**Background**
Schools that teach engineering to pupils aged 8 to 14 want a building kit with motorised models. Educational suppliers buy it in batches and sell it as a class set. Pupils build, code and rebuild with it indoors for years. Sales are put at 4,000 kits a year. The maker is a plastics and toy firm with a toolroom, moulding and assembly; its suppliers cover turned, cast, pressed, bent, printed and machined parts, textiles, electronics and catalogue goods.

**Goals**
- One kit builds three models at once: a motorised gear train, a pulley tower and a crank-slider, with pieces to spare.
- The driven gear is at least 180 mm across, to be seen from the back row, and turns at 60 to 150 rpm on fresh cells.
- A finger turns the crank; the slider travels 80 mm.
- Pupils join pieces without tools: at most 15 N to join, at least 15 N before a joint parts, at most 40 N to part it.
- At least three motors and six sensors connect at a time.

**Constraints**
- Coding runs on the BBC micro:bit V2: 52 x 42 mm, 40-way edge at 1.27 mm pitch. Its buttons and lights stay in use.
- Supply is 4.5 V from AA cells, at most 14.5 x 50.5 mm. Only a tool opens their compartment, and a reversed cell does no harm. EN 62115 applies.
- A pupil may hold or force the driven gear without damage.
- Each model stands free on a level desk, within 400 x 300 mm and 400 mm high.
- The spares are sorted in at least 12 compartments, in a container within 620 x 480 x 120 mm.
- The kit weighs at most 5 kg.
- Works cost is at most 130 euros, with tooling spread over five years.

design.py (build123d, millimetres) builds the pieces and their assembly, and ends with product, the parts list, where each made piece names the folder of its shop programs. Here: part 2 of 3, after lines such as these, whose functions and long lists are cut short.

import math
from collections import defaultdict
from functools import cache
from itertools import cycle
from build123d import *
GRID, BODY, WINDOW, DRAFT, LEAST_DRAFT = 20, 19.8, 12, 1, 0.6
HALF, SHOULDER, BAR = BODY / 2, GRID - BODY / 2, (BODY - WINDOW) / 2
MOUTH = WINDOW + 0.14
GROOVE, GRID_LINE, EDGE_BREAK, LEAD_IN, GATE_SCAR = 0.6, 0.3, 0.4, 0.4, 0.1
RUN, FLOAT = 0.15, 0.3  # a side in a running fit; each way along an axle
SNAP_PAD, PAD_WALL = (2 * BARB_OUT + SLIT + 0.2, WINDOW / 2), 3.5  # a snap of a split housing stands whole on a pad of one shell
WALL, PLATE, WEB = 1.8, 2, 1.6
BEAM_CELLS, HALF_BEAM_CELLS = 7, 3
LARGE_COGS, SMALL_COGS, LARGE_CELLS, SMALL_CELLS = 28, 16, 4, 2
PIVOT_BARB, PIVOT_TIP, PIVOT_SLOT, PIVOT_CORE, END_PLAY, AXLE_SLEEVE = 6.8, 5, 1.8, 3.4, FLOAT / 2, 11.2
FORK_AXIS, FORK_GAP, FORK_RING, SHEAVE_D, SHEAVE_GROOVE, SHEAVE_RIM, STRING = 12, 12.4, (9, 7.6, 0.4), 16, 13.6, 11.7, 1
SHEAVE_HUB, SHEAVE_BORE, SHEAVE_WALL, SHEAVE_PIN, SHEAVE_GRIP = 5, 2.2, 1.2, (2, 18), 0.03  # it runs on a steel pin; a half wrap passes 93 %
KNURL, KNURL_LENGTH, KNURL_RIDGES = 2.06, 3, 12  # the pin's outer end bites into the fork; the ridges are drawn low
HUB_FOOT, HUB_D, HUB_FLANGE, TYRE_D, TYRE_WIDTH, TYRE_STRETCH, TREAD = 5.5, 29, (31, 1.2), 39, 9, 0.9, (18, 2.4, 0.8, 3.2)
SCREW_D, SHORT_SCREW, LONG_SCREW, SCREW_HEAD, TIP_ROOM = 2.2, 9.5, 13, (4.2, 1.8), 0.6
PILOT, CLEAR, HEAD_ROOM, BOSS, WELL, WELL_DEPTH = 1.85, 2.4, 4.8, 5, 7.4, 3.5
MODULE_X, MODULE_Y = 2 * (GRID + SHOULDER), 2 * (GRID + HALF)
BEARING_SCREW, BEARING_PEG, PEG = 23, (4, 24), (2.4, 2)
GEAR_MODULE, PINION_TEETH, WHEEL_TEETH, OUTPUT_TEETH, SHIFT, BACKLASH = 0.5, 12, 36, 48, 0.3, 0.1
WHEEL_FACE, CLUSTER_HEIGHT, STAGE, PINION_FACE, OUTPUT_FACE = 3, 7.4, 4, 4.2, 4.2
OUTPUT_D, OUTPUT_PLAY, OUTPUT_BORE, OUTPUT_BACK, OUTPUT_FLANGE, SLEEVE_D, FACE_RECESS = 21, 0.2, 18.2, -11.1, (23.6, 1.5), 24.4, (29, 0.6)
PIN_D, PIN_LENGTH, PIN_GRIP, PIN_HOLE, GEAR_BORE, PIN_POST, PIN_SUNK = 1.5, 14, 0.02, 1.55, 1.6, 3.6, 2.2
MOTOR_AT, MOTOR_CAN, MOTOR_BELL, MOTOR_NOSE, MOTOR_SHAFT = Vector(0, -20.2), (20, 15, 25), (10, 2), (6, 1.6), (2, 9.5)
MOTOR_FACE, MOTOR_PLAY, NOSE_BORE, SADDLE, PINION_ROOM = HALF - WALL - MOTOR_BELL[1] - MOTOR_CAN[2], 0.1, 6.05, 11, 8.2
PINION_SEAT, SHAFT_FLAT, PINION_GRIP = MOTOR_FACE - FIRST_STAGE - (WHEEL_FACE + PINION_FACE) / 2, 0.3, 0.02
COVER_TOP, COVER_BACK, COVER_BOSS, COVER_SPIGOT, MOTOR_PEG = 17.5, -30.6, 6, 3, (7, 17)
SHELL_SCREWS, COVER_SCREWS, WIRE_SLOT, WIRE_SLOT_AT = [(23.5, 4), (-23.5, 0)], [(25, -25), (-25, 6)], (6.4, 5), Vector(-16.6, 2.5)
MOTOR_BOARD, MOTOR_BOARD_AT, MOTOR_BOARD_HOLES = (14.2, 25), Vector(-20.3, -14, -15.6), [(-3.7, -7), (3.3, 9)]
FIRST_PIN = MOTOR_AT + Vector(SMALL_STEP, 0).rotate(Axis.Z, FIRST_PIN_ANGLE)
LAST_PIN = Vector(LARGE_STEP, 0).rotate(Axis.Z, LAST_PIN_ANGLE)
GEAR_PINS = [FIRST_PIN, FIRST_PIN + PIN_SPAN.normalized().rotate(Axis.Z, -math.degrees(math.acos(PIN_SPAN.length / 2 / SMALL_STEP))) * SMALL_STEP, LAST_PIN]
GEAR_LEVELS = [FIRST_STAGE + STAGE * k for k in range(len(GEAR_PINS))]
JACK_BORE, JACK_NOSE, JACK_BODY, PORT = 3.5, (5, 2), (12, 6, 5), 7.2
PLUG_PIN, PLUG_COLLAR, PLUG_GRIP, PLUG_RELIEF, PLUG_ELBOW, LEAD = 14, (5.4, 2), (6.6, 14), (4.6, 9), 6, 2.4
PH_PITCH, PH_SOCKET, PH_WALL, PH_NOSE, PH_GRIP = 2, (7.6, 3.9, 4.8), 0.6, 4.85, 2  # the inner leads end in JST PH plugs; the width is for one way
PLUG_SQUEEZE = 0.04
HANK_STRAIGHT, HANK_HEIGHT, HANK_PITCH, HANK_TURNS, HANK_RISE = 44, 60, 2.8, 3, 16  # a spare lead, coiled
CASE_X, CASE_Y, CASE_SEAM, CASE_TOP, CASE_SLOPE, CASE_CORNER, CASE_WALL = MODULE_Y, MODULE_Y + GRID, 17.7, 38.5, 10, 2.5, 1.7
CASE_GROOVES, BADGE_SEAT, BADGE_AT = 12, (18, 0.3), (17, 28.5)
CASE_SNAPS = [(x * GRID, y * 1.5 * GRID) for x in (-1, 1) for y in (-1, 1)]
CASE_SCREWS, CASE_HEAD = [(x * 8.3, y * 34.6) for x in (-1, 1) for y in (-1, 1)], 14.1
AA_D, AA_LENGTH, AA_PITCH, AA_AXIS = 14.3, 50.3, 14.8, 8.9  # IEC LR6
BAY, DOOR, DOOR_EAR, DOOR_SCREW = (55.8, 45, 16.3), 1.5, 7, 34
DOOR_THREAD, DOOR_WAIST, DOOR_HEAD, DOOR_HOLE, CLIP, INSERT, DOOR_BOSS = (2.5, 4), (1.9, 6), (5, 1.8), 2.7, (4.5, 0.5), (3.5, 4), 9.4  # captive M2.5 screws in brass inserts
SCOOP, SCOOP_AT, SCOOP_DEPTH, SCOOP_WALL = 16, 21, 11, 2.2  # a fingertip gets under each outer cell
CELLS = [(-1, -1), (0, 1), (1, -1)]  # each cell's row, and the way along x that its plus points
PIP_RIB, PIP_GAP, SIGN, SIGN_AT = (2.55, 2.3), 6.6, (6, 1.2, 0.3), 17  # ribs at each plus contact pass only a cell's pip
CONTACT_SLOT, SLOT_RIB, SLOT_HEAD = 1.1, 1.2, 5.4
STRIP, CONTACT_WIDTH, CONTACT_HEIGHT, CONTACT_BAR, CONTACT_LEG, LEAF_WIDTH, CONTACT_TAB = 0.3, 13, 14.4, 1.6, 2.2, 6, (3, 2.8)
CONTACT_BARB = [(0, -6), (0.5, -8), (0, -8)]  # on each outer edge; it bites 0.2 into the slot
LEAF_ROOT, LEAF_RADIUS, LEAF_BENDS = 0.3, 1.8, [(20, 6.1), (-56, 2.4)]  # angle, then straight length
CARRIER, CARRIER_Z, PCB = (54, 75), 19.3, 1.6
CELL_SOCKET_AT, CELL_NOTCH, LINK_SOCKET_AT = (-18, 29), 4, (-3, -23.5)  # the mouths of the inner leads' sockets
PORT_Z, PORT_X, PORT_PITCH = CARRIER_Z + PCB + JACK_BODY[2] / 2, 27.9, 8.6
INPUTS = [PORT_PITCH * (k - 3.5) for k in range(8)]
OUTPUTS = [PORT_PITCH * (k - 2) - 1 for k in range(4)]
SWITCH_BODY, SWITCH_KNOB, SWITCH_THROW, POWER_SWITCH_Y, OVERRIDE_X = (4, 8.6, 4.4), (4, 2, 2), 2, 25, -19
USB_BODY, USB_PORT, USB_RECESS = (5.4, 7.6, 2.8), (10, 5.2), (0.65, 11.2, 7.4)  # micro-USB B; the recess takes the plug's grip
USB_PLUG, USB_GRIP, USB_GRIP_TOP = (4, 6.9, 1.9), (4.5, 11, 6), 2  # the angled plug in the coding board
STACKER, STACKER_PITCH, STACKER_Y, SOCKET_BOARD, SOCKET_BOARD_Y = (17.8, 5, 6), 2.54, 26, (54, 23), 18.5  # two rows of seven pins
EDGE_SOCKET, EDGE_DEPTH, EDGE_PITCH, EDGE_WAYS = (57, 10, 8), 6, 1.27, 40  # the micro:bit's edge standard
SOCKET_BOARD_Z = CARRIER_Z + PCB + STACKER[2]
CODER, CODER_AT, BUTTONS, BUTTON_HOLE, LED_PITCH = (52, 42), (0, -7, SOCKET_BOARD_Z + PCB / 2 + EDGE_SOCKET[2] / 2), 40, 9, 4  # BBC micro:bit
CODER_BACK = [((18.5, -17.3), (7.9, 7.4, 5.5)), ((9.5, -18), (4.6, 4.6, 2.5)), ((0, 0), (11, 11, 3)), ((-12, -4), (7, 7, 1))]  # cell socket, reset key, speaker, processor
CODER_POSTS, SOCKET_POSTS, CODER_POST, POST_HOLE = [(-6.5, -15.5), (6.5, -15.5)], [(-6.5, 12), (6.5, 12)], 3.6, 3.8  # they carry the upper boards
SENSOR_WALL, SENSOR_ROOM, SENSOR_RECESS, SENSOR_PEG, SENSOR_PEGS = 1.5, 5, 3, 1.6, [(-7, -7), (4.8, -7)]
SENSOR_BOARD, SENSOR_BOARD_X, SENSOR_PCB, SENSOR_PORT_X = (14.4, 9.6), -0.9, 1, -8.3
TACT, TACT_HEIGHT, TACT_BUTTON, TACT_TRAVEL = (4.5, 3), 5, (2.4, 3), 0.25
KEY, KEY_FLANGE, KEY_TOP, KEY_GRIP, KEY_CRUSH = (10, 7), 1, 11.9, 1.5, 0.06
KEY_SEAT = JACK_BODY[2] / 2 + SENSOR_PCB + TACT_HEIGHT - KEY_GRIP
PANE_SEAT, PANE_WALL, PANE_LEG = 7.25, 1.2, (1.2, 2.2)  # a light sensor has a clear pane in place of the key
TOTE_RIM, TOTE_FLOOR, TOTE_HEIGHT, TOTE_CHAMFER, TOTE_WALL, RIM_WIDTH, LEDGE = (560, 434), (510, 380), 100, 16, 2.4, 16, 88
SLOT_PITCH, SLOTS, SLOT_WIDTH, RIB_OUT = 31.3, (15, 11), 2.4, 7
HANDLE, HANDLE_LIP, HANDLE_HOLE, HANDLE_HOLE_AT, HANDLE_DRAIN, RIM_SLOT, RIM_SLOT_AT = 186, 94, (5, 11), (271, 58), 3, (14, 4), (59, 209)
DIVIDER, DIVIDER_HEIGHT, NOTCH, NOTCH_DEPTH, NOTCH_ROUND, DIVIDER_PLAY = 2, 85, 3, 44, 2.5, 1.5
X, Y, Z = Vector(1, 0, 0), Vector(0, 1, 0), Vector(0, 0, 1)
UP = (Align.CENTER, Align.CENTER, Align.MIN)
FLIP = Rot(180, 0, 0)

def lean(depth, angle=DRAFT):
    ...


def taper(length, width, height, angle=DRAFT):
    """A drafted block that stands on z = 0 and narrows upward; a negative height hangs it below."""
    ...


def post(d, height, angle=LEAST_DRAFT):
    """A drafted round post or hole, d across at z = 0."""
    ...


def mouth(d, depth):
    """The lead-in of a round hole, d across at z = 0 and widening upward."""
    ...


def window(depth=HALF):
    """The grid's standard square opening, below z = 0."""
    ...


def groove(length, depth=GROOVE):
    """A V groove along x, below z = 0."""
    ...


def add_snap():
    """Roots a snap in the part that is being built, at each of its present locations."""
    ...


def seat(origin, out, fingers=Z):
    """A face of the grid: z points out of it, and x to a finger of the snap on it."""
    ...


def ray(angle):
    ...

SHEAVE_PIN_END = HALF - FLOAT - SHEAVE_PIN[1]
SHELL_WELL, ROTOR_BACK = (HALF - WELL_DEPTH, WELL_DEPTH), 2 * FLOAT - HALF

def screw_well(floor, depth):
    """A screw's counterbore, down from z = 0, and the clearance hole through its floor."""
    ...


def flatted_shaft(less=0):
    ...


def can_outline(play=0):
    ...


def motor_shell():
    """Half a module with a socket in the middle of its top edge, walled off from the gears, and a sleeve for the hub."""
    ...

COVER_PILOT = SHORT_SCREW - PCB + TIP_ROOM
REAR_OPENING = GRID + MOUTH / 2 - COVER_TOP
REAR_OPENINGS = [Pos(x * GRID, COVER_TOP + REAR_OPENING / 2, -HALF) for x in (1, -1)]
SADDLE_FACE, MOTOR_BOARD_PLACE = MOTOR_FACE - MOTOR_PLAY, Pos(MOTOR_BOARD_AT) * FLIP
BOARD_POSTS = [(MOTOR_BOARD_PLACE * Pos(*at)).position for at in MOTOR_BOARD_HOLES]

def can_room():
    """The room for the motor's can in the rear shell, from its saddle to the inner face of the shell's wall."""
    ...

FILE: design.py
@cache
def make_motor_back():
    """The rear half: the hub's rear bearing, a saddle that locates the motor's nose, and the posts of the gear pins and the board"""
    with BuildPart() as shell:
        add(motor_shell(), rotation=(0, 180, 0))
        with Locations((0, 0, -HALF)):
            add(post(SLEEVE_D, OUTPUT_BACK + FLOAT + HALF))
        with BuildSketch(Plane(MOTOR_AT - Z * HALF)):
            Circle(MOTOR_CAN[0] / 2 + PLATE)
            Rectangle(2 * GRID, SADDLE, mode=Mode.INTERSECT)
        extrude(amount=WEB - HALF - SADDLE_FACE, dir=-Z, taper=LEAST_DRAFT)
        with Locations(FIRST_PIN + Z * (SADDLE_FACE - WEB)):
            add(post(PINION_ROOM, WEB + MOTOR_PLAY), mode=Mode.SUBTRACT)
        with Locations((0, 0, WALL - HALF)):
            with Locations(*SHELL_SCREWS):
                add(post(WELL, HALF - WALL))
            with Locations(MOTOR_PEG):
                add(post(BOSS, HALF - WALL))
            with Locations(LAST_PIN):
                add(post(PIN_POST, 2 * WEB, DRAFT))
        with Locations(*[(*at, -HALF) for at in COVER_SCREWS]):
            add(post(BOSS + 0.4, -COVER_BOSS))
        with Locations(*[(at.X, at.Y, -HALF) for at in BOARD_POSTS]):
            add(post(BOSS, MOTOR_BOARD_AT.Z + HALF))
        add(can_room(), mode=Mode.SUBTRACT)
        for pin, level in zip(GEAR_PINS, GEAR_LEVELS):
            with Locations(pin - Z * HALF):
                add(post(PIN_POST + 0.2, level + CLUSTER_HEIGHT + RUN + HALF, DRAFT))
            with Locations(pin + Z * (level - PIN_SUNK)):
                Cylinder((PIN_D - PIN_GRIP) / 2, PIN_LENGTH, align=UP, mode=Mode.SUBTRACT)
            with Locations(Pos(pin + Z * (level + CLUSTER_HEIGHT + RUN + FLOAT)) * FLIP):
                add(mouth(PIN_D - PIN_GRIP, FLOAT), mode=Mode.SUBTRACT)
        with Locations(MOTOR_AT + Z * SADDLE_FACE):
            Cylinder(NOSE_BORE / 2, 2 * WEB, mode=Mode.SUBTRACT)
            with Locations((0, 0, -FLOAT)):
                add(mouth(NOSE_BORE, FLOAT), mode=Mode.SUBTRACT)
        with Locations((0, 0, OUTPUT_BACK + FLOAT)):
            add(post(OUTPUT_D + OUTPUT_PLAY, HALF), mode=Mode.SUBTRACT)
        with Locations(*REAR_OPENINGS):
            add(taper(MOUTH, REAR_OPENING, BAR + 0.5), mode=Mode.SUBTRACT)
        with Locations(*[Pos(*at, -HALF) * FLIP for at in SHELL_SCREWS]):
            add(screw_well(*SHELL_WELL), mode=Mode.SUBTRACT)
        with Locations(*[(*at, -HALF - COVER_BOSS) for at in COVER_SCREWS], *BOARD_POSTS):
            add(post(PILOT, COVER_PILOT), mode=Mode.SUBTRACT)
        with Locations(WIRE_SLOT_AT - Z * HALF):
            Box(*WIRE_SLOT, WALL, align=UP, mode=Mode.SUBTRACT)
        with Locations(MOTOR_PEG):
            add(post(PEG[0] + 0.1, -PEG[1] - 0.5), mode=Mode.SUBTRACT)
    return shell.part


COVER_DEPTH = -HALF - COVER_BACK
MOTOR_PORT = Vector(WALL - MODULE_Y / 2 + 0.3, MOTOR_BOARD_AT.Y, MOTOR_BOARD_AT.Z - PCB - JACK_BODY[2] / 2)
MOTOR_SOCKET = seat((WIRE_SLOT_AT.X, MOTOR_BOARD_AT.Y + MOTOR_BOARD[1] / 2, MOTOR_BOARD_AT.Z - PCB), -Z, -Y)
COVER_WELL = (PLATE, COVER_DEPTH - COVER_BOSS - PLATE)


@cache
def make_gear_cover():
    """Closes the gearbox behind the module. Its screw wells seat on the shell's bosses before the gear pins enter their cones"""
    middle, width, floor, rim = COVER_TOP / 2 - MODULE_Y / 4, COVER_TOP + MODULE_Y / 2, COVER_BACK + WALL, COVER_SPIGOT - COVER_BOSS - HALF
    with BuildPart() as cover:
        with Locations((0, middle, -HALF)):
            add(taper(MODULE_Y, width, -COVER_DEPTH, LEAST_DRAFT))
            add(taper(MODULE_Y - 2 * WALL, width - 2 * WALL, WALL - COVER_DEPTH, LEAST_DRAFT), mode=Mode.SUBTRACT)
        with Locations(*[(*at, floor) for at in COVER_SCREWS]):
            add(post(WELL + 0.8, rim - floor))
        with Locations(*[(*at, rim) for at in COVER_SCREWS]):
            add(post(BOSS + 0.45, -COVER_SPIGOT), mode=Mode.SUBTRACT)
            with Locations((0, 0, -FLOAT)):
                add(mouth(BOSS + 0.4, FLOAT), mode=Mode.SUBTRACT)
        with Locations(*[Pos(*at, COVER_BACK) * FLIP for at in COVER_SCREWS]):
            add(screw_well(*COVER_WELL), mode=Mode.SUBTRACT)
        for pin, level in zip(GEAR_PINS, GEAR_LEVELS):
            with Locations(pin + Z * floor):
                add(post(PIN_POST + 0.7, level - RUN - floor))
            with Locations(pin + Z * (level - PIN_SUNK - RUN)):
                Cylinder(PIN_HOLE / 2, PIN_SUNK, align=UP, mode=Mode.SUBTRACT)
                with Locations((0, 0, PIN_SUNK - LEAD_IN)):
                    add(mouth(PIN_HOLE, LEAD_IN), mode=Mode.SUBTRACT)
        with Locations(*[ray(a) * (OUTPUT_D / 2) + Z * floor for a in (90, 200)]):  # keep the output gear in
            add(post(PIN_POST, OUTPUT_BACK - OUTPUT_FACE - FLOAT - floor))
        with Locations(seat(MOTOR_PORT, -X)):
            Cylinder(PORT / 2, 2 * WALL + 1, mode=Mode.SUBTRACT)
    return cover.part


@cache
def make_motor_board():
    with BuildPart() as board:
        with BuildSketch():
            Rectangle(*MOTOR_BOARD)
            with Locations(*MOTOR_BOARD_HOLES):
                Circle(CLEAR / 2, mode=Mode.SUBTRACT)
        extrude(amount=PCB)
    return board.part


# ======== Controller

BAY_END = BAY[0] / 2 - lean(BAY[2], LEAST_DRAFT)
CASE_WELL = (CARRIER_Z - CASE_HEAD, CASE_HEAD)
TAB_WINDOWS = [(way * (BAY_END - 1), -way * AA_PITCH) for way in (-1, 1)]  # plus, then minus


def case_outline(inset=0):
    with BuildSketch() as outline:
        RectangleRounded(CASE_X - 2 * inset, CASE_Y - 2 * inset, max(CASE_CORNER - inset, 0.8))
    return outline.sketch.moved(Pos(0, 0, CASE_SEAM))


def door_outline(play):
    with BuildSketch() as outline:
        Rectangle(BAY[0] - 2 * play, BAY[1] - 2 * play)
        SlotCenterToCenter(2 * DOOR_SCREW, DOOR_EAR - 2 * play, rotation=90)
        with GridLocations(0, 2 * SCOOP_AT, 1, 2):
            Circle(SCOOP / 2 + 1 - play)
    return outline.sketch


@cache
def make_controller_base():
    """The cell bay opens downward between two troughs; four snaps stand under it."""
    with BuildPart() as base:
        extrude(case_outline(), CASE_SEAM, dir=-Z, taper=LEAST_DRAFT)
        trough = (CASE_Y - BAY[1]) / 2 - 2 * CASE_WALL
        with Locations(*[(0, way * (BAY[1] / 2 + CASE_WALL + trough / 2), CASE_SEAM) for way in (1, -1)]):
            add(taper(CASE_X - 2 * CASE_WALL, trough, PLATE - CASE_SEAM, LEAST_DRAFT), mode=Mode.SUBTRACT)
        with Locations(*[(*at, PLATE) for at in CASE_SCREWS]):
            add(post(WELL + 0.8, CASE_SEAM - PLATE))
            add(post(BOSS + 0.8, CARRIER_Z - PLATE))
        with Locations(*[(x, y + math.copysign(1, y), PLATE) for x, y in CASE_SNAPS]):  # they root the snaps
            add(taper(GRID - 2, GRID - 4, BAR - PLATE))
        with Locations(*[(0, way * DOOR_SCREW, PLATE) for way in (1, -1)]):
            add(post(DOOR_BOSS, SCOOP_DEPTH + CASE_WALL - PLATE))
        with Locations(*[(0, way * SCOOP_AT, PLATE) for way in (1, -1)]):
            add(post(SCOOP + 2 * SCOOP_WALL, SCOOP_DEPTH + CASE_WALL - PLATE))
        for posts, top in ((CODER_POSTS, CODER_AT[2] - RUN), (SOCKET_POSTS, SOCKET_BOARD_Z - RUN)):
            with Locations(*[(*at, CASE_SEAM) for at in posts]):
                add(post(CODER_POST, top - CASE_SEAM))
        with Locations(*[(way * (CARRIER[0] / 2 + 0.3), 0, CASE_SEAM) for way in (1, -1)]):  # carry the board's edges and locate the lid
            add(taper(1.4, GRID, CARRIER_Z - CASE_SEAM))
        add(taper(*BAY, LEAST_DRAFT), mode=Mode.SUBTRACT)
        with GridLocations(0, 2 * SCOOP_AT, 1, 2):
            add(post(SCOOP, SCOOP_DEPTH), mode=Mode.SUBTRACT)
        extrude(door_outline(0), DOOR, dir=Z, mode=Mode.SUBTRACT)
        for row, way in CELLS:
            with Locations((way * (BAY_END - CONTACT_SLOT - PIP_RIB[0] / 2), row * AA_PITCH, BAY[2])):
                with GridLocations(0, PIP_GAP + PIP_RIB[1], 1, 2):
                    add(taper(*PIP_RIB, DOOR - BAY[2], 0.5))
            with Locations(*[Pos(end * SIGN_AT, row * AA_PITCH, BAY[2]) * Rot(0, 0, turn) for end, turn in ((way, 0), (way, 90), (-way, 0))]):  # plus and minus
                Box(*SIGN, align=UP, mode=Mode.SUBTRACT)
        for way in (1, -1):  # T ribs, behind which the contacts slide
            with Locations(*[(way * (BAY_END - CONTACT_SLOT - SLOT_RIB / 2), way * AA_PITCH * k, BAY[2]) for k in (-1.5, -0.5, 1.5)]):
                add(taper(SLOT_RIB + 0.1, SLOT_HEAD, DOOR - BAY[2], 0.5))
                with Locations((way * CONTACT_SLOT, 0)):
                    add(taper(2 * CONTACT_SLOT + 0.4, SLOT_RIB + 0.2, DOOR - BAY[2], 0.5))
        with Locations(*[(*at, BAY[2]) for at in TAB_WINDOWS]):
            Box(2, CONTACT_TAB[0] + 1, CASE_SEAM - BAY[2], align=UP, mode=Mode.SUBTRACT)
        with Locations(*[Pos(*at) * FLIP for at in CASE_SCREWS]):
            add(screw_well(*CASE_WELL), mode=Mode.SUBTRACT)
        with Locations(*[(0, way * DOOR_SCREW, DOOR) for way in (1, -1)]):
            add(post(CLIP[0] + 0.6, DOOR_WAIST[1] - DOOR), mode=Mode.SUBTRACT)
            Cylinder(INSERT[0] / 2, DOOR_WAIST[1] - DOOR + INSERT[1] + 1, align=UP, mode=Mode.SUBTRACT)
        with Locations(seat((0, lean(CASE_SEAM / 2, LEAST_DRAFT) - CASE_Y / 2 - 0.1, CASE_SEAM / 2), -Y.rotate(Axis.X, DRAFT), Z.rotate(Axis.X, DRAFT))):
            with GridLocations(0, CASE_GROOVES, 1, 2):
                add(groove(GRID), mode=Mode.SUBTRACT)
        with Locations(*[Pos(*at) * FLIP for at in CASE_SNAPS]):
            add_snap()
    return base.part


def lid_body(inset):
    slope = Plane((0, CASE_SLOPE - CASE_Y / 2, CASE_TOP), z_dir=(0, -1, 1))
    with BuildPart() as body:
        extrude(case_outline(inset), CASE_TOP - CASE_SEAM - inset, dir=Z, taper=LEAST_DRAFT)
        split(bisect_by=slope.offset(-inset), keep=Keep.BOTTOM)
        fillet(body.edges().filter_by(lambda edge: min(v.Z for v in edge.vertices()) > CASE_SEAM + 1), 0.6 if inset else 1.5)
    return body.part


SWITCH_Z, USB_Z = CARRIER_Z + PCB + SWITCH_BODY[2] / 2, CARRIER_Z + PCB + USB_BODY[2] / 2
INPUT_PORTS = [seat((PORT_X, y, PORT_Z), Z, -X) for y in INPUTS]
OUTPUT_PORTS = [seat((-PORT_X, y, PORT_Z), Z, X) for y in OUTPUTS]
SWITCH_PLACES = [seat((-CARRIER[0] / 2, POWER_SWITCH_Y, SWITCH_Z), Z, X), seat((OVERRIDE_X, -CARRIER[1] / 2 + 0.5, SWITCH_Z), Z, Y)]
USB_PLACE = seat((0, -CARRIER[1] / 2 - 0.5, USB_Z), Z, Y)
CELL_SOCKET, LINK_SOCKET = seat((*CELL_SOCKET_AT, CARRIER_Z + PCB), Z, -Y), Pos(*LINK_SOCKET_AT, CARRIER_Z + PCB)
EDGE_Y, CODER_USB = CODER_AT[1] + CODER[1] / 2 - EDGE_DEPTH, seat(Vector(CODER_AT) - Vector(0, CODER[1] / 2, USB_BODY[2] / 2), Z, Y)


@cache
def lid_room():
    """The inside of the lid; its side walls are thinner where the edge socket stands"""
    with BuildPart() as room:
        add(lid_body(CASE_WALL))
        with Locations((0, EDGE_Y + EDGE_SOCKET[1] / 2, CASE_SEAM)):
            add(taper(EDGE_SOCKET[0] + 0.6, EDGE_SOCKET[1] + 1.2, CASE_TOP - CASE_WALL - CASE_SEAM, 0.5))
    return room.part


@cache
def lid_ports():
    """The holes in the lid's sides: twelve jacks, two switch knobs (open down to the seam) and the USB socket."""
    with BuildPart() as ports:
        with Locations(*INPUT_PORTS, *OUTPUT_PORTS):
            Cylinder(PORT / 2, 2 * BAR, rotation=(0, 90, 0))
        with Locations(*SWITCH_PLACES):
            with Locations((-BAR / 2, 0, SWITCH_KNOB[2] / 2 + 0.3)):
                Box(BAR, SWITCH_KNOB[1] + SWITCH_THROW + 0.6, SWITCH_Z, align=(Align.CENTER, Align.CENTER, Align.MAX))
        with Locations(USB_PLACE):
            with Locations((-BAR / 2, 0)):
                Box(BAR, *USB_PORT)
            with Locations((USB_RECESS[0] - CASE_Y / 2 - USB_PLACE.position.Y, 0)):
                Box(*USB_RECESS, align=(Align.MAX, Align.CENTER, Align.CENTER))
    return ports.part


@cache
def make_controller_lid():
    top = CARRIER_Z + PCB
    with BuildPart() as bosses:
        with Locations(*[(*at, CASE_TOP) for at in CASE_SCREWS]):
            add(post(BOSS + 0.2, top - CASE_TOP))
        with Locations(*[(x, math.copysign(CASE_Y / 2 - CASE_WALL - 0.6, y), CASE_TOP) for x, y in CASE_SCREWS]):
            add(taper(1.4, 3, top - CASE_TOP, LEAST_DRAFT))
        add(lid_body(CASE_WALL / 2), mode=Mode.INTERSECT)
    with BuildPart() as lid:
        add(lid_body(0))
        add(lid_room(), mode=Mode.SUBTRACT)
        add(bosses.part)
        with Locations(*[(*at, top) for at in CASE_SCREWS]):
            add(post(PILOT, CASE_HEAD + LONG_SCREW + TIP_ROOM - top), mode=Mode.SUBTRACT)
        add(lid_ports(), mode=Mode.SUBTRACT)
        with Locations((0, CODER_AT[1], CASE_TOP)):
            with GridLocations(BUTTONS, 0, 2, 1):
                Box(BUTTON_HOLE, BUTTON_HOLE, 2 * BAR, mode=Mode.SUBTRACT)
                Box(BUTTON_HOLE + 2, BUTTON_HOLE + 2, 1, mode=Mode.SUBTRACT)
        with Locations((*BADGE_AT, CASE_TOP)):
            add(post(BADGE_SEAT[0], -BADGE_SEAT[1]), mode=Mode.SUBTRACT)
    return lid.part


@cache
def make_battery_door():
    with BuildPart() as door:
        extrude(door_outline(0.2), DOOR, dir=Z)
        with GridLocations(0, 2 * DOOR_SCREW, 1, 2):
            Cylinder(DOOR_HOLE / 2, DOOR, align=UP, mode=Mode.SUBTRACT)
    return door.part


def leaf_profile():
    """A contact's leaf seen from the side: it leaves the top bar towards -y, and bows up."""
    at, heading, under, over, arcs = Vector(-CONTACT_BAR, 0), Vector(-1, 0), [], [], []
    up = lambda: heading.rotate(Axis.Z, -90)
    with BuildSketch(Plane.YZ) as profile:
        with BuildLine():
            Line(at, at + up() * STRIP)
            for angle, length in [(0, LEAF_ROOT), *LEAF_BENDS]:
                if angle:
                    centre = at + up() * (LEAF_RADIUS + STRIP if angle > 0 else -LEAF_RADIUS)
                    swing = lambda p, share: centre + (p - centre).rotate(Axis.Z, -angle * share)
                    for start in (at, at + up() * STRIP):
                        ThreePointArc(start, swing(start, 0.5), swing(start, 1))
                    at, heading = swing(at, 1), heading.rotate(Axis.Z, -angle)
                for start in (at, at + up() * STRIP):
                    Line(start, start + heading * length)
                at += heading * length
            Line(at, at + up() * STRIP)
        make_face()
    return profile.sketch


def cell_contact(leaves):
    """A barbed plate with a sprung leaf in a notch for each cell"""
    width = CONTACT_WIDTH + AA_PITCH * (leaves - 1)
    hanging = (Align.CENTER, Align.MAX)
    with BuildPart() as contact:
        with BuildSketch():
            Rectangle(width, CONTACT_HEIGHT, align=hanging)
            with Locations((0, -CONTACT_BAR)):
                with GridLocations(AA_PITCH, 0, leaves, 1):
                    Rectangle(CONTACT_WIDTH - 2 * CONTACT_LEG, CONTACT_HEIGHT, align=hanging, mode=Mode.SUBTRACT)
            for way in (1, -1):
                Polygon(*[(way * (width / 2 + x), y) for x, y in CONTACT_BARB[::-way]], align=None)
            if leaves == 1:  # the solder tab
                Rectangle(*CONTACT_TAB, align=(Align.CENTER, Align.MIN))
        extrude(amount=STRIP)
        for k in range(leaves):
            extrude(leaf_profile().moved(Pos(AA_PITCH * (k - (leaves - 1) / 2), 0)), LEAF_WIDTH / 2, both=True)
    return contact.part


@cache
def make_end_contact():
    return cell_contact(1)


@cache
def make_bridge_contact():
    return cell_contact(2)


@cache
def make_carrier_board():
    with BuildPart() as board:
        with BuildSketch():
            Rectangle(*CARRIER)
            with Locations(*CASE_SCREWS):
                Circle(CLEAR / 2, mode=Mode.SUBTRACT)
            with Locations(*CODER_POSTS, *SOCKET_POSTS):
                Circle(POST_HOLE / 2, mode=Mode.SUBTRACT)
            with Locations((CELL_SOCKET_AT[0], CARRIER[1] / 2)):
                Circle(CELL_NOTCH / 2, mode=Mode.SUBTRACT)
        extrude(amount=PCB)
    return board.part


@cache
def make_socket_board():
    """It stands on the stacker above the jacks and carries the edge socket"""
    with BuildPart() as board:
        Box(*SOCKET_BOARD, PCB, align=UP)
    return board.part


# ======== Sensor block

SENSOR_SNAP, SENSOR_JACK = seat(X * SHOULDER, X), Pos(SENSOR_PORT_X, 0) * FLIP  # the jack hangs under its board
SENSOR_TOP = JACK_BODY[2] / 2 + SENSOR_PCB


def sensor_shell(way):
    """Half a cube beyond y = 0, with half of the jack's port and of the key's opening; the left one carries the snap."""
    inside = BODY - 2 * SENSOR_WALL
    length = SHOULDER - PAD_WALL + inside / 2
    with BuildPart() as shell:
        with Locations(seat((0, 0, 0), Y * way, X)):
            with Locations(((SHOULDER - HALF) / 2, 0)):
                add(taper(GRID, BODY, HALF, LEAST_DRAFT))
            with Locations(((length - inside) / 2, 0)):
                add(taper(length, inside, SENSOR_ROOM, LEAST_DRAFT), mode=Mode.SUBTRACT)
            with Locations((0, 0, HALF)):
                add(window(SENSOR_RECESS), mode=Mode.SUBTRACT)
        with Locations(seat(((length - inside) / 2, way * SENSOR_ROOM, JACK_BODY[2] / 2 + SENSOR_PCB / 2), -Y * way, X)):  # the board's slot
            with GridLocations(0, SENSOR_PCB + SLOT_RIB + 0.1, 1, 2):
                add(taper(length, SLOT_RIB, SLOT_RIB))
        for x, z in SENSOR_PEGS:
            with Locations(seat((x, way * SENSOR_ROOM, z), -Y * way, X)):
                add(post(2 * SENSOR_PEG + 1, SENSOR_ROOM))
            with Locations(seat((x, 0, z), -Y, X)):
                if way > 0:
                    add(post(SENSOR_PEG, PEG[1]))
                else:
                    add(post(SENSOR_PEG + 0.1, PEG[1] + 0.5), mode=Mode.SUBTRACT)
        with Locations((-HALF, 0)):
            Cylinder(PORT / 2, 2 * SENSOR_WALL + 0.4, rotation=(0, 90, 0), mode=Mode.SUBTRACT)
        with Locations((0, 0, HALF)):
            Box(KEY[0] + 2 * FLOAT, KEY[1] + 2 * FLOAT, 2 * SENSOR_WALL + 0.4, mode=Mode.SUBTRACT)
        with Locations(seat(X * (SHOULDER - PAD_WALL / 2), -Y, X)):
            if way > 0:
                add(taper(PAD_WALL, inside + 0.4, SNAP_PAD[1], LEAST_DRAFT))
            else:
                add(taper(PAD_WALL + 0.2, inside + 0.6, SNAP_PAD[1] + 0.1, LEAST_DRAFT), mode=Mode.SUBTRACT)
        if way > 0:
            with Locations(SENSOR_SNAP):
                add_snap()
    return shell.part


@cache
def make_sensor_left():
    return sensor_shell(1)


@cache
def make_sensor_right():
    return sensor_shell(-1)


@cache
def make_sensor_key():
    """A cap whose flange keeps it in the shell; the six flats of its bore crush on the switch's button."""
    height = KEY_TOP - KEY_SEAT
    with BuildPart() as key:
        Box(KEY[0] + 2 * KEY_FLANGE, KEY[1] + 2 * KEY_FLANGE, KEY_FLANGE, align=UP)
        add(taper(*KEY, height))
        chamfer(key.edges().group_by(Axis.Z)[-1], 0.4)
        with BuildSketch():
            RegularPolygon((TACT_BUTTON[0] - KEY_CRUSH) / 2, 6, major_radius=False, rotation=30)
        extrude(amount=KEY_GRIP, mode=Mode.SUBTRACT)
        with GridLocations(KEY[0] - 4.6, 0, 2, 1):
            add(taper(1.6, KEY[1] - 2.6, height - SENSOR_WALL), mode=Mode.SUBTRACT)
    return key.part


@cache
def make_sensor_pane():
    """A clear cap over the phototransistor; its legs stand on the board, and its flange keeps it in the shell"""
    with BuildPart() as pane:
        Box(KEY[0] + 2 * KEY_FLANGE, KEY[1] + 2 * KEY_FLANGE, KEY_FLANGE, align=UP)
        add(taper(*KEY, HALF - PANE_SEAT))
        add(taper(KEY[0] - 2 * PANE_WALL, KEY[1] - 2 * PANE_WALL, HALF - PANE_SEAT - PANE_WALL), mode=Mode.SUBTRACT)
        with GridLocations(KEY[0] + 2 * KEY_FLANGE - PANE_LEG[0], 0, 2, 1):
            add(taper(*PANE_LEG, SENSOR_TOP - PANE_SEAT))
    return pane.part


@cache
def make_sensor_board():
    with BuildPart() as board:
        with Locations((SENSOR_BOARD_X, 0)):
            Box(*SENSOR_BOARD, SENSOR_PCB, align=UP)
    return board.part


# ======== Tote


def octagon(inset, z):
    with BuildSketch(Plane.XY.offset(z)) as outline:
        Rectangle(TOTE_RIM[0] - 2 * inset, TOTE_RIM[1] - 2 * inset)
        chamfer(outline.vertices(), TOTE_CHAMFER - inset * (2 - math.sqrt(2)))
    return outline.sketch


TOTE_LEAN = lean(LEDGE, LEAST_DRAFT)
TOTE_MOUTH = [side + 2 * (TOTE_LEAN - TOTE_WALL) for side in TOTE_FLOOR]


def wall_slots(z):
    """Where each divider slot crosses the tote's inner wall, with x pointing out."""
    return [seat(out * (TOTE_MOUTH[k] / 2) + Z.cross(out) * SLOT_PITCH * (n - (count - 1) / 2) + Z * z, Z, out)
            for k, axis, count in ((0, X, SLOTS[1]), (1, Y, SLOTS[0])) for out in (axis, -axis) for n in range(count)]


@cache
def make_tote():
    under, slot = LEDGE - TOTE_WALL, SLOT_WIDTH + 2 * TOTE_LEAN
    handles = [(way * (TOTE_RIM[0] / 2 - TOTE_WALL - RIM_WIDTH), 0) for way in (1, -1)]
    with BuildPart() as channel:  # the hollow under the rim
        extrude(octagon(TOTE_WALL, under), TOTE_HEIGHT - LEDGE, dir=Z, taper=DRAFT)
        extrude(octagon(RIM_WIDTH - TOTE_WALL, TOTE_HEIGHT), TOTE_HEIGHT - under, dir=-Z, taper=DRAFT, mode=Mode.SUBTRACT)
        with Locations(*[(x, y, TOTE_HEIGHT) for x, y in handles]):
            add(taper(3 * RIM_WIDTH, HANDLE + 2 * TOTE_WALL, under - TOTE_HEIGHT), mode=Mode.SUBTRACT)
    with BuildPart() as tote:
        with Locations((0, 0, LEDGE)):
            add(taper(*[side + 2 * TOTE_WALL for side in TOTE_MOUTH], -LEDGE, LEAST_DRAFT))
        fillet(tote.edges().filter_by(lambda edge: edge.center().Z < LEDGE - 1), 4)
        with Locations(*wall_slots(LEDGE)):
            with Locations((TOTE_WALL / 2 + RIB_OUT / 2, 0)):
                add(taper(RIB_OUT + TOTE_WALL, slot + 2 * TOTE_WALL, -LEDGE, LEAST_DRAFT))
        extrude(octagon(0, under), TOTE_HEIGHT - under, dir=Z, taper=DRAFT)
        add(channel.part, mode=Mode.SUBTRACT)
        extrude(octagon(RIM_WIDTH, TOTE_HEIGHT), TOTE_HEIGHT - LEDGE, dir=-Z, taper=DRAFT, mode=Mode.SUBTRACT)
        with Locations(*[(x, y, TOTE_HEIGHT) for x, y in handles]):
            add(taper(2 * RIM_WIDTH, HANDLE, LEDGE - TOTE_HEIGHT), mode=Mode.SUBTRACT)
            add(taper(3 * RIM_WIDTH, HANDLE, HANDLE_LIP - TOTE_HEIGHT), mode=Mode.SUBTRACT)
        with BuildPart(mode=Mode.SUBTRACT) as room:
            with Locations((0, 0, LEDGE)):
                add(taper(*TOTE_MOUTH, -under, LEAST_DRAFT))
            fillet(room.edges().filter_by(lambda edge: edge.center().Z < LEDGE - 1), 1.6)
        with Locations(*wall_slots(LEDGE)):
            add(taper(2 * RIB_OUT, slot, -under, LEAST_DRAFT), mode=Mode.SUBTRACT)
        for hole, (x, y), z in ((HANDLE_HOLE, HANDLE_HOLE_AT, LEDGE), (RIM_SLOT, RIM_SLOT_AT, TOTE_HEIGHT)):
            with Locations((0, 0, z)):
                with GridLocations(2 * x, 2 * y, 2, 2):
                    Box(*hole, 2 * TOTE_WALL + 1, mode=Mode.SUBTRACT)
        with Locations(*[(way * HANDLE_HOLE_AT[0], 0, LEDGE) for way in (1, -1)]):
            Cylinder(HANDLE_DRAIN / 2, 2 * TOTE_WALL + 1, mode=Mode.SUBTRACT)
    return tote.part


def divider(span, notches, from_top):
    """A plate that follows the slots' draft; the long ones are notched from the top and the short ones from below."""
    top = span / 2 + RIB_OUT - DIVIDER_PLAY
    foot, edge = top - TOTE_LEAN, DIVIDER_HEIGHT if from_top else 0
    with BuildPart() as plate:
        with BuildSketch() as outline:
            Polygon((-foot, 0), (foot, 0), (top, DIVIDER_HEIGHT), (-top, DIVIDER_HEIGHT), align=None)
            with Locations((0, edge)):
                with GridLocations(SLOT_PITCH, 0, notches, 1):
                    Rectangle(NOTCH, 2 * NOTCH_DEPTH, mode=Mode.SUBTRACT)
            fillet(outline.vertices().filter_by(lambda corner: abs(corner.Y - edge) < 0.1), NOTCH_ROUND)
        extrude(amount=DIVIDER / 2, both=True)
    return plate.part


@cache
def make_long_divider():
    return divider(TOTE_MOUTH[0], SLOTS[0], True)


@cache
def make_short_divider():
    return divider(TOTE_MOUTH[1], SLOTS[1], False)

# ======== Bought parts


@cache
def make_screw(length):
    with BuildPart() as screw:
        with BuildSketch(Plane.XZ):
            r, (head, high) = SCREW_D / 2, SCREW_HEAD
            Polygon((0, -length), (0.2, -length), (r, 0.8 * SCREW_D - length), (r, 0), (head / 2, 0), (head / 2, 1.05), (head / 3, high), (0, high), align=None)
        revolve(axis=Axis.Z)
        with Locations((0, 0, high)):
            with PolarLocations(0, 2, angular_range=180):
                Box(2, 0.5, 1.8, mode=Mode.SUBTRACT)
    return screw.part


@cache
def make_dowel_pin(d, length):
    with BuildPart() as pin:
        Cylinder(d / 2, length, align=UP)
        chamfer(pin.edges().filter_by(GeomType.CIRCLE), d / 10)
    return pin.part


@cache
def make_sheave_pin():
    d, length = SHEAVE_PIN
    with BuildPart() as pin:
        add(make_dowel_pin(d, length))
        with BuildSketch(Plane.XY.offset(length - KNURL_LENGTH)):
            with PolarLocations(KNURL / 2 - d / 10, KNURL_RIDGES):
                RegularPolygon(d / 10, 4)
        extrude(amount=KNURL_LENGTH - d / 10)
    return pin.part


@cache
def make_door_screw():
    """Its waist slides in the door and the clip, so that it stays with the door."""
    (d, thread), (waist, free), (head, high) = DOOR_THREAD, DOOR_WAIST, DOOR_HEAD
    with BuildPart() as screw:
        with BuildSketch(Plane.XZ):
            Polygon((0, -free - thread), (d / 2 - FLOAT, -free - thread), (d / 2, FLOAT - free - thread), (d / 2, -free), (waist / 2, -free), (waist / 2, 0),
                    (head / 2, 0), (head / 2, 1.05), (head / 3, high), (0, high), align=None)
        revolve(axis=Axis.Z)
        with Locations((0, 0, high)):
            with PolarLocations(0, 2, angular_range=180):
                Box(2.4, 0.6, 2, mode=Mode.SUBTRACT)
    return screw.part


@cache
def make_door_clip():
    with BuildPart() as clip:
        with BuildSketch():
            Circle(CLIP[0] / 2)
            Circle(DOOR_WAIST[0] / 2, mode=Mode.SUBTRACT)
            Rectangle(CLIP[0], 0.85 * DOOR_WAIST[0], align=(Align.MIN, Align.CENTER), mode=Mode.SUBTRACT)
        extrude(amount=CLIP[1])
    return clip.part


@cache
def make_door_insert():
    with BuildPart() as insert:
        with BuildSketch():
            Circle(INSERT[0] / 2)
            Circle(DOOR_THREAD[0] / 2, mode=Mode.SUBTRACT)
        extrude(amount=-INSERT[1])
    return insert.part


@cache
def make_motor_can():
    with BuildPart() as can:
        extrude(can_outline(), MOTOR_CAN[2], dir=-Z)
        with Locations((0, 0, -MOTOR_CAN[2] - MOTOR_BELL[1])):
            Cylinder(MOTOR_BELL[0] / 2, MOTOR_BELL[1], align=UP)
        Cylinder(MOTOR_NOSE[0] / 2, MOTOR_NOSE[1], align=UP)
        with Locations((0, 0, -MOTOR_CAN[2])):
            Cylinder(MOTOR_SHAFT[0] / 2 + 0.02, MOTOR_CAN[2] + MOTOR_NOSE[1], align=UP, mode=Mode.SUBTRACT)
    return can.part


@cache
def make_motor_shaft():
    with BuildPart() as shaft:
        with Locations((0, 0, END_PLAY - MOTOR_CAN[2])):
            Cylinder(MOTOR_SHAFT[0] / 2, MOTOR_CAN[2] - END_PLAY + PINION_SEAT, align=UP)
        extrude(flatted_shaft(), MOTOR_SHAFT[1], dir=Z)
        chamfer(shaft.edges().group_by(Axis.Z)[-1], 0.2)
    return shaft.part


@cache
def make_cell():
    with BuildPart() as cell:
        Cylinder(AA_D / 2, AA_LENGTH - 1.2, align=UP)
        chamfer(cell.edges().filter_by(GeomType.CIRCLE), 0.4)
        Cylinder(2.55, AA_LENGTH, align=UP)
    return cell.part


@cache
def make_jack():
    """Its mouth is at the origin, and the plug goes in along x."""
    with BuildPart() as jack:
        with Locations((JACK_NOSE[1], 0)):
            Box(*JACK_BODY, align=(Align.MIN, Align.CENTER, Align.CENTER))
        with Locations(Plane.YZ):
            Cylinder(JACK_NOSE[0] / 2 - 0.05, JACK_NOSE[1], align=UP)
            Cylinder(JACK_BORE / 2, PLUG_PIN, align=UP, mode=Mode.SUBTRACT)
    return jack.part


def plug_tail(start):
    """Half the outline of a plug's grip and ribbed strain relief, from x = start towards -x."""
    (grip, long), (relief, tail) = PLUG_GRIP, PLUG_RELIEF
    ribs = [(start - long - tail * k / 8, relief / 2 + (0.4 if k % 2 else 0) - k * 0.08) for k in range(9)]
    return [(start, grip / 2), (start - 0.6 * long, grip / 2), *ribs, (start - long - tail, 0)]


def plug_pin():
    r, collar = JACK_BORE / 2, PLUG_COLLAR[0] / 2
    return [(PLUG_PIN, 0), (PLUG_PIN, r - 0.8), (PLUG_PIN - 1.2, r - 0.2), (PLUG_PIN - 3.4, r - 0.5), (PLUG_PIN - 4, r), (0, r), (0, collar), (-PLUG_COLLAR[1], collar)]


@cache
def make_straight_plug():
    with BuildPart() as plug:
        with BuildSketch():
            Polygon(*plug_pin(), *plug_tail(-PLUG_COLLAR[1]), align=None)
        revolve(axis=Axis.X)
    return plug.part


PLUG_TAIL = PLUG_GRIP[1] + PLUG_RELIEF[1]
STRAIGHT_END, ANGLED_END = Vector(-PLUG_COLLAR[1] - PLUG_TAIL, 0), Vector(-PLUG_ELBOW, PLUG_GRIP[0] / 2 - PLUG_TAIL + 1)


@cache
def make_angled_plug():
    """Its lead leaves towards -y."""
    with BuildPart() as tail:
        with BuildSketch():
            Polygon((0, 0), *plug_tail(0), align=None)
        revolve(axis=Axis.X)
    with BuildPart() as plug:
        with BuildSketch():
            Polygon(*plug_pin(), (-PLUG_COLLAR[1], PLUG_GRIP[0] / 2 - 0.3), (-PLUG_ELBOW, PLUG_GRIP[0] / 2 - 0.3), (-PLUG_ELBOW, 0), align=None)
        revolve(axis=Axis.X)
        with Locations(Pos(-PLUG_ELBOW, ANGLED_END.Y + PLUG_TAIL) * Rot(0, 0, 90)):
            add(tail.part)
    return plug.part


@cache
def make_coiled_lead(angled):
    corner = lambda k, y, z: Vector(HANK_PITCH * k, y * HANK_STRAIGHT / 2, z * HANK_HEIGHT)
    rise = Y.rotate(Axis.X, HANK_RISE)
    ends = [(corner(0, -1, 1) + (Y + rise) * HANK_STRAIGHT / 2, rise), (corner(HANK_TURNS, 1, 1) - Y * GRID / 2, -Y)]
    with BuildPart() as lead:
        with BuildLine():
            TangentArc(corner(0, -1, 1), ends[0][0], tangent=Y)
            for k in range(HANK_TURNS):
                TangentArc(corner(k, -1, 1), corner(k + 0.5, -1, 0), tangent=-Y)
                Line(corner(k + 0.5, -1, 0), corner(k + 0.5, 1, 0))
                TangentArc(corner(k + 0.5, 1, 0), corner(k + 1, 1, 1), tangent=Y)
                Line(corner(k + 1, 1, 1), corner(k + 1, -1, 1) if k + 1 < HANK_TURNS else ends[1][0])
        with BuildSketch(Plane(ends[0][0], z_dir=rise)):
            Circle(LEAD / 2)
        sweep()
        for at, out in ends:
            with Locations(seat(at - out * 0.5, X.cross(out), out) * (Rot(0, 0, -90) * Pos(-ANGLED_END) if angled else Pos(-STRAIGHT_END))):
                add(make_angled_plug() if angled else make_straight_plug())
    return lead.part


@cache
def make_slide_switch():
    """Its knob points towards -x."""
    with BuildPart() as switch:
        Box(*SWITCH_BODY, align=(Align.MIN, Align.CENTER, Align.CENTER))
        with Locations((0, SWITCH_THROW / 2)):
            Box(*SWITCH_KNOB, align=(Align.MAX, Align.CENTER, Align.CENTER))
    return switch.part


@cache
def make_usb_socket():
    with BuildPart() as socket:
        Box(*USB_BODY, align=(Align.MIN, Align.CENTER, Align.CENTER))
        Box(2 * USB_PLUG[0], USB_PLUG[1], USB_PLUG[2] - PLUG_SQUEEZE, mode=Mode.SUBTRACT)
    return socket.part


@cache
def make_usb_plug():
    """Its nose goes in along x, and its lead leaves downward."""
    with BuildPart() as plug:
        with Locations((-LEAD_IN, 0)):
            Box(USB_PLUG[0] + LEAD_IN, *USB_PLUG[1:], align=(Align.MIN, Align.CENTER, Align.CENTER))
            with Locations((0, 0, USB_GRIP_TOP)):
                Box(*USB_GRIP, align=(Align.MAX, Align.CENTER, Align.MAX))
    return plug.part


def ph_width(ways):
    return PH_SOCKET[1] + PH_PITCH * (ways - 1)


@cache
def ph_nose(ways, less=0):
    """The keyed nose of a JST PH plug; it goes in along x, above a board at z = 0."""
    with BuildPart() as nose:
        with Locations((0, 0, PH_WALL)):
            Box(PH_NOSE, ph_width(ways) - 2 * PH_WALL - less, PH_SOCKET[2] - 2 * PH_WALL, align=(Align.MIN, Align.CENTER, Align.MIN))
            Box(PH_NOSE, PH_PITCH / 2, PH_SOCKET[2] - PH_WALL, align=(Align.MIN, Align.CENTER, Align.MIN))
    return nose.part


@cache
def make_ph_socket(ways):
    with BuildPart() as socket:
        Box(PH_SOCKET[0], ph_width(ways), PH_SOCKET[2], align=(Align.MIN, Align.CENTER, Align.MIN))
        add(ph_nose(ways, PLUG_SQUEEZE), mode=Mode.SUBTRACT)
    return socket.part


@cache
def make_ph_plug(ways):
    with BuildPart() as plug:
        add(ph_nose(ways))
        with Locations((0, 0, PH_SOCKET[2])):
            Box(PH_GRIP, ph_width(ways) - 0.1, PH_SOCKET[2] - FLOAT, align=(Align.MAX, Align.CENTER, Align.MAX))
    return plug.part


@cache
def make_stacker():
    with BuildPart() as stacker:
        Box(*STACKER, align=UP)
    return stacker.part


@cache
def make_edge_socket():
    """A right-angle socket for the coding board's edge, which goes in along y; it stands on z = 0."""
    with BuildPart() as socket:
        Box(*EDGE_SOCKET, align=(Align.CENTER, Align.MIN, Align.MIN))
        with Locations((0, 0, EDGE_SOCKET[2] / 2)):
            Box(CODER[0], 2 * EDGE_DEPTH, PCB - PLUG_SQUEEZE, mode=Mode.SUBTRACT)
    return socket.part


@cache
def make_coding_board():
    """Two buttons and 25 lamps above; the USB socket and the other tall parts below."""
    hanging = (Align.CENTER, Align.CENTER, Align.MAX)
    with BuildPart() as board:
        Box(*CODER, PCB, align=UP)
        fillet(board.edges().filter_by(Axis.Z).group_by(Axis.Y)[0], 3)
        with Locations((0, 0, PCB)):
            with GridLocations(LED_PITCH, LED_PITCH, 5, 5):
                Box(1, 1.8, 0.7, align=UP)
            with GridLocations(BUTTONS, 0, 2, 1):
                Box(6, 6, 3.4, align=UP)
                Cylinder(1.75, 4.8, align=UP)
        for at, size in CODER_BACK:
            with Locations(at):
                Box(*size, align=hanging)
        with Locations(Pos(CODER_AT).inverse() * CODER_USB):
            add(make_usb_socket())
    return board.part


@cache
def make_tact_switch():
    with BuildPart() as switch:
        Box(TACT[0], TACT[0], TACT[1], align=UP)
        with Locations((0, 0, TACT_HEIGHT - TACT_BUTTON[1] - TACT_TRAVEL)):
            Cylinder(TACT_BUTTON[0] / 2 + 0.03, TACT[1], align=UP, mode=Mode.SUBTRACT)
    return switch.part


@cache
def make_tact_button():
    with BuildPart() as button:
        with Locations((0, 0, TACT_HEIGHT - TACT_BUTTON[1])):
            Cylinder(TACT_BUTTON[0] / 2, TACT_BUTTON[1], align=UP)
    return button.part



GEARS_AT, TOWER_AT = Pos(-444, -7) * Rot(0, 0, 44), Pos(-260, 245) * Rot(0, 0, 3)
CRANK_AT, TOTE_AT = Pos(-143, -56) * Rot(0, 0, -3), Pos(275, 210) * Rot(0, 0, -31.5)
SMALL_COLUMN, LARGE_COLUMN, AXIS_LEVEL, BACK_ROW = 2, 10, 6, 4
SMALL_ANGLE, LARGE_ANGLE = 45, 2.5 * 360 / LARGE_COGS
CRANK_ANGLE, CRANK_RADIUS, LINK_LENGTH = 64, 2 * GRID, BEAM_CELLS * GRID
HEAD_LEVEL, LEFT_WEIGHT_Z, RIGHT_WEIGHT_Z, LOAD_Z = 16, 222, 163, 262  # the weights' red blocks
STRING_RADIUS = (SHEAVE_GROOVE + STRING) / 2
TABLE, PUSH, DROP = "table", 8, 110

PLACES, BODIES, JOINS, JOINTS, COUPLES, LOOPS, CABLES = defaultdict(list), defaultdict(list), [], [], [], [], []


def xyz(vector):
    return [round(v, 4) for v in vector]


def place_of(copy):
    piece, _, number = copy.rpartition("-")
    return PLACES[piece][int(number) - 1]


class Build:
    """The steps that build one group. Places and ways are given in its own frame."""

    count = 0

    def __init__(self, at, body=TABLE):
        self.at, self.body, self.steps, self.copies = at, body, [], []

    def aside(self, place=Location(), body=None):
        return Build(self.at * place, body or self.body)

    def point(self, local):
        return xyz((self.at * Pos(Vector(local))).position)

    def way(self, local):
        return xyz((self.at * Pos(Vector(local))).position - self.at.position)

    def name(self, piece, place, body=None):
        PLACES[piece].append(self.at * place)
        self.copies.append(f"{piece}-{len(PLACES[piece])}")
        BODIES[body or self.body].append(self.copies[-1])
        return self.copies[-1]

    def step(self, copies, way, travel):
        self.steps.append({"put": copies, "from": self.way(way), "travel": travel} if self.steps else {"put": copies})

    def put(self, piece, place, way=Z, travel=PUSH, body=None, **joins):
        """One copy; each keyword names a kind of join and the copy that it is joined to."""
        return self.put_all(piece, [place], way, travel, body, **joins)[0]

    def put_all(self, piece, places, way=Z, travel=PUSH, body=None, **joins):
        copies = [self.name(piece, place, body) for place in places]
        self.step(copies, way, travel)
        JOINS.extend([copy, other, how] for how, other in joins.items() for copy in copies)
        return copies

    def add(self, group, way=Z, travel=PUSH):
        Build.count += 1
        name = f"{group.copies[0]} group {Build.count}"
        earlier = list(self.steps)
        self.step(["@" + name], way, travel)
        self.steps.insert(len(earlier), {"group": name, "steps": group.steps})
        self.copies += group.copies

    def joint(self, name, kind, on, at, axis, **more):
        JOINTS.append({"name": name, "type": kind, "on": on, "moves": name, "at": self.point(at), "axis": self.way(axis), **more})

    def cable(self, d, finish, points, first=None, last=None):
        """Through points of this frame, each on this body or given as (body, point); first and last are the ways of its ends."""
        bodies = [p[0] if isinstance(p[0], str) else self.body for p in map(tuple, points)]
        spots = [Vector(p[1] if isinstance(p[0], str) else p) for p in map(tuple, points)]
        legs = [b - a for a, b in zip(spots, spots[1:])]
        ways = [first or legs[0], *(a + b for a, b in zip(legs, legs[1:])), last or legs[-1]]
        CABLES.append({"d": d, "finish": finish, "through": [[body, self.point(spot), self.way(way.normalized())] for body, spot, way in zip(bodies, spots, ways)]})


def spot(i, j, k):
    """The middle of a cell of the grid."""
    return Vector(i * GRID, j * GRID, k * GRID + HALF)


def along(origin, way=X, fingers=Z):
    """Places a piece made of cells: its snap points along way."""
    return Plane(Vector(origin), x_dir=way, z_dir=fingers).location


def cell(i, j, k, way=X, fingers=Z):
    return along(spot(i, j, k), way, fingers)


def within(place, local):
    return (place * Pos(Vector(local))).position


# ======== Units that leave the factory assembled


def axle_block(parent, place, upper, lower, turn):
    """Along z, the head turned against the foot; the pin goes down through the head and snaps into the foot."""
    unit = parent.aside(place, lower)
    foot = unit.put("Axle foot", FLIP)
    unit.put("Axle head", Rot(0, 0, turn), body=upper)
    unit.put("Pivot pin", Location(), travel=2 * GRID, snap=foot)
    return unit


def pulley(parent, place, name=None):
    unit = parent.aside(place)
    fork, axis = unit.put("Pulley fork", Location()), seat(Z * FORK_AXIS, Y)
    unit.put("Sheave", axis, travel=GRID, body=name)
    unit.put("Sheave pin", axis * Pos(0, 0, SHEAVE_PIN_END), Y, GRID, press=fork)
    if name:
        unit.joint(name, "hinge", unit.body, axis.position, Y)
    return unit


def road_wheel(parent, place):
    unit = parent.aside(place)
    stub = unit.put("Wheel stub", Location())
    hub = unit.put("Wheel hub", Location(), travel=GRID, snap=stub)
    unit.put("Tyre", Pos(0, 0, HUB_FOOT + TYRE_WIDTH / 2), travel=GRID, press=hub)
    return unit


def bearing_module(parent, place, body, turn):
    unit = parent.aside(place)
    unit.put("Bearing shell", Rot(0, 180, 0))
    unit.put("Bearing rotor", Rot(0, 0, turn), travel=GRID, body=body)
    unit.put("Bearing shell", Location(), travel=2 * GRID)
    for way in (1, -1):
        unit.put("Long screw", seat((way * BEARING_SCREW, 0, way * SHELL_WELL[0]), Z * way, X), Z * way, GRID)
    return unit


def meshed(turn, driver, driver_teeth, follower, teeth):
    """The angle at which a gear's gap faces the tooth of the gear that it meshes with."""
    line = math.degrees(math.atan2(follower.Y - driver.Y, follower.X - driver.X))
    return line + 180 + 180 / teeth - (turn - line) * driver_teeth / teeth


def ph_tail(socket, side=0):
    """Where a wire leaves the plug in this socket."""
    return within(socket, (-PH_GRIP, side * PH_PITCH / 2, PH_SOCKET[2] / 2))


def motor_module(parent, place, turn=0, wheel=None):
    unit, body = parent.aside(place), lambda name: name if wheel else None
    turns, before = [], (turn, Vector(), OUTPUT_TEETH)
    for at in (*reversed(GEAR_PINS), MOTOR_AT):
        turns.insert(0, meshed(*before, at, PINION_TEETH))
        before = (turns[0], at, WHEEL_TEETH)
    back = unit.put("Motor back", Location())  # gears and bores are greased; no grease is drawn
    motor = Pos(MOTOR_AT + Z * MOTOR_FACE) * FLIP
    can, shaft = unit.name("Motor", motor), unit.name("Motor shaft", motor * Rot(0, 0, -turns[0]), body("rotor"))
    unit.step([can, shaft], Z, 2 * GRID)
    unit.put("Output hub", Rot(0, 0, turn), Z, GRID, wheel)
    unit.put("Motor front", Location(), Z, GRID)
    unit.put_all("Long screw", [Pos(*at, -SHELL_WELL[0]) * FLIP for at in SHELL_SCREWS], -Z, 2 * GRID)
    pinion = unit.put("Motor pinion", motor * Pos(0, 0, PINION_SEAT) * Rot(0, 0, -turns[0]), -Z, body=body("rotor"), press=shaft)
    gears = [unit.put("Output gear", Rot(0, 0, turn), -Z, 2 * GRID, wheel)]
    unit.put_all("Gear pin", [Pos(pin + Z * (level - PIN_SUNK)) for pin, level in zip(GEAR_PINS, GEAR_LEVELS)], -Z, GRID, press=back)
    for k in (2, 1, 0):
        gears.append(unit.put("Cluster gear", Pos(GEAR_PINS[k] + Z * GEAR_LEVELS[k]) * Rot(0, 0, turns[k + 1]), -Z, GRID, body(f"cluster {k + 1}")))
    fitted = unit.aside()
    board = fitted.put("Motor board", MOTOR_BOARD_PLACE)
    fitted.put("Jack", Pos(MOTOR_PORT) * FLIP, -Z, solder=board)
    socket = fitted.put("Two-way socket", MOTOR_SOCKET, -Z, solder=board)
    unit.add(fitted, -Z, GRID)
    unit.put_all("Short screw", [MOTOR_BOARD_PLACE * Pos(*at, PCB) for at in MOTOR_BOARD_HOLES], -Z, GRID)
    unit.put("Two-way plug", MOTOR_SOCKET, Y, press=socket)
    unit.put("Gear cover", Location(), -Z, 2 * GRID)
    unit.put_all("Short screw", [Pos(*at, COVER_BACK + COVER_WELL[1]) * FLIP for at in COVER_SCREWS], -Z, 2 * GRID)
    for side, colour in ((1, "red"), (-1, "black")):  # from the plug, through the slot and round the sleeve, to the motor's tags
        start, slot = ph_tail(MOTOR_SOCKET, side), WIRE_SLOT_AT + X * side * PH_PITCH / 2
        rounded = [ray(a) * (SLEEVE_D / 2 + 2) + Z * (z + side * 0.6) for a, z in ((200, 2), (227, 6))]
        unit.cable(0.9, f"{colour} rubber", [start, slot + Vector(0, 2, start.Z + 3), slot - Z * HALF, slot - Z * BAR - Y, *rounded,
                                             MOTOR_AT + ray(160 + 15 * side) * (MOTOR_CAN[0] / 2 - 1.5) + Z * (MOTOR_FACE + MOTOR_CAN[2])], first=Y)
    if wheel:
        stages = [("cluster 3", LAST_PIN), ("cluster 2", GEAR_PINS[1]), ("cluster 1", FIRST_PIN), ("rotor", MOTOR_AT)]
        for (name, at), drive, driver, follower, level in zip(stages, [wheel, *(name for name, _ in stages)], gears, [*gears[1:], pinion], [*reversed(GEAR_LEVELS), MOTOR_FACE]):
            unit.joint(name, "hinge", TABLE, at + Z * level, -Z)
            COUPLES.append({"follows": name, "drive": drive, "ratio": -(OUTPUT_TEETH if drive == wheel else WHEEL_TEETH) / PINION_TEETH, "between": [follower, driver]})
    return unit


def sensor_block(parent, place, name=None, colour="Sensor"):
    """With name, a bump sensor whose key slides on the joint of that name; without, a light sensor."""
    unit, inside = parent.aside(place), parent.aside(place)
    board = inside.put("Sensor board" if name else "Light board", Pos(0, 0, JACK_BODY[2] / 2))
    unit.jack = inside.put("Jack", SENSOR_JACK, -Z, solder=board)
    if name:
        switch, button = (inside.name(piece, Pos(0, 0, SENSOR_TOP), body) for piece, body in (("Tact switch", None), ("Tact button", name)))
        inside.step([switch, button], Z, PUSH)
        JOINS.append([switch, board, "solder"])
        inside.put("Sensor key", Pos(0, 0, KEY_SEAT), body=name, press=button)
        unit.joint(name, "slide", TABLE, Z * KEY_SEAT, -Z, range=[0, TACT_TRAVEL], holds_by=[switch, button])  # the switch's own spring returns it
    left = unit.put(f"{colour} left", Location())
    unit.add(inside, -Y, GRID)
    if not name:
        unit.put("Sensor pane", Pos(0, 0, PANE_SEAT), -Y, GRID)
    unit.put(f"{colour} right", Location(), -Y, GRID, weld=left)  # by ultrasound
    return unit


def controller(parent, place):
    unit, inside, upper, door = (parent.aside(place) for _ in range(4))
    base = unit.put("Controller base", Location())
    screws = [Pos(0, way * DOOR_SCREW) * FLIP for way in (1, -1)]
    unit.put_all("Door insert", [screw * Pos(0, 0, -DOOR_WAIST[1]) for screw in screws], -Z, GRID, press=base)
    for way in (1, -1):
        for piece, y in (("End contact", -AA_PITCH), ("Bridge contact", AA_PITCH / 2)):
            unit.put(piece, seat((way * BAY_END, way * y, BAY[2] - 0.2), X * -way, Y * -way), -Z, GRID, press=base)
    board = inside.put("Carrier board", Pos(0, 0, CARRIER_Z))
    unit.inputs = inside.put_all("Jack", INPUT_PORTS, solder=board)
    unit.outputs = inside.put_all("Jack", OUTPUT_PORTS, solder=board)
    inside.put_all("Slide switch", SWITCH_PLACES, solder=board)
    inside.put("USB socket", USB_PLACE, solder=board)
    cell_socket, link_socket = inside.put("Two-way socket", CELL_SOCKET, solder=board), inside.put("Four-way socket", LINK_SOCKET, solder=board)
    inside.put("Four-way plug", LINK_SOCKET, -X, press=link_socket)
    stacker = inside.put("Stacker", Pos(0, STACKER_Y, CARRIER_Z + PCB), solder=board)
    riser = upper.put("Socket board", Pos(0, SOCKET_BOARD_Y, SOCKET_BOARD_Z), solder=stacker)
    edge = upper.put("Edge socket", Pos(0, EDGE_Y, SOCKET_BOARD_Z + PCB), solder=riser)
    inside.add(upper)
    coder = inside.put("Coding board", Pos(CODER_AT), -Y, GRID, press=edge)  # sprung contacts hold it, and it pulls out
    inside.put("USB plug", CODER_USB, -Y, press=coder)
    unit.add(inside, Z, GRID)
    unit.put("Two-way plug", CELL_SOCKET, Y, press=cell_socket)
    unit.put("Controller lid", Location(), Z, 2 * GRID)
    unit.put_all("Long screw", [Pos(*at, CASE_HEAD) * FLIP for at in CASE_SCREWS], -Z, 2 * GRID)
    unit.put_all("Cell", [seat((-way * AA_LENGTH / 2, row * AA_PITCH, AA_AXIS), X * way) for row, way in CELLS], -Z, 2 * GRID)
    door.put("Battery door", Location())
    for screw in screws:
        door.put("Door clip", Pos(screw.position + Z * DOOR), -X, snap=door.put("Door screw", screw, -Z, GRID))
    unit.add(door, -Z, GRID)
    between, notch = (CASE_SEAM + CARRIER_Z) / 2, Vector(CELL_SOCKET_AT[0], CARRIER[1] / 2 - 0.8)
    for (x, y), side, colour in zip(TAB_WINDOWS, (-1, 1), ("red", "black")):  # from the end contacts' tabs, under the board and through its notch, to the plug
        at = notch + X * side * 0.7
        under = [(x * 0.7, y, between), *([(0, 0, between)] if x > 0 else []), (at.X, BAY[1] / 2, between), (at.X, at.Y - 4, between - 1)]
        unit.cable(1.1, f"{colour} rubber", [(x + math.copysign(0.8, x), y, between), *under, at + Z * (CARRIER_Z + PCB / 2), ph_tail(CELL_SOCKET, side)], last=-Y)
    start, end = within(CODER_USB, (-LEAD_IN - USB_GRIP[0] / 2, 0, USB_GRIP_TOP - USB_GRIP[2])), ph_tail(LINK_SOCKET)
    unit.cable(1.2, "black rubber", [start, (end.X, start.Y, end.Z - 1), (end.X - 7, (start.Y + end.Y) / 2, end.Z), end], first=-Z, last=X)  # four cores
    return unit
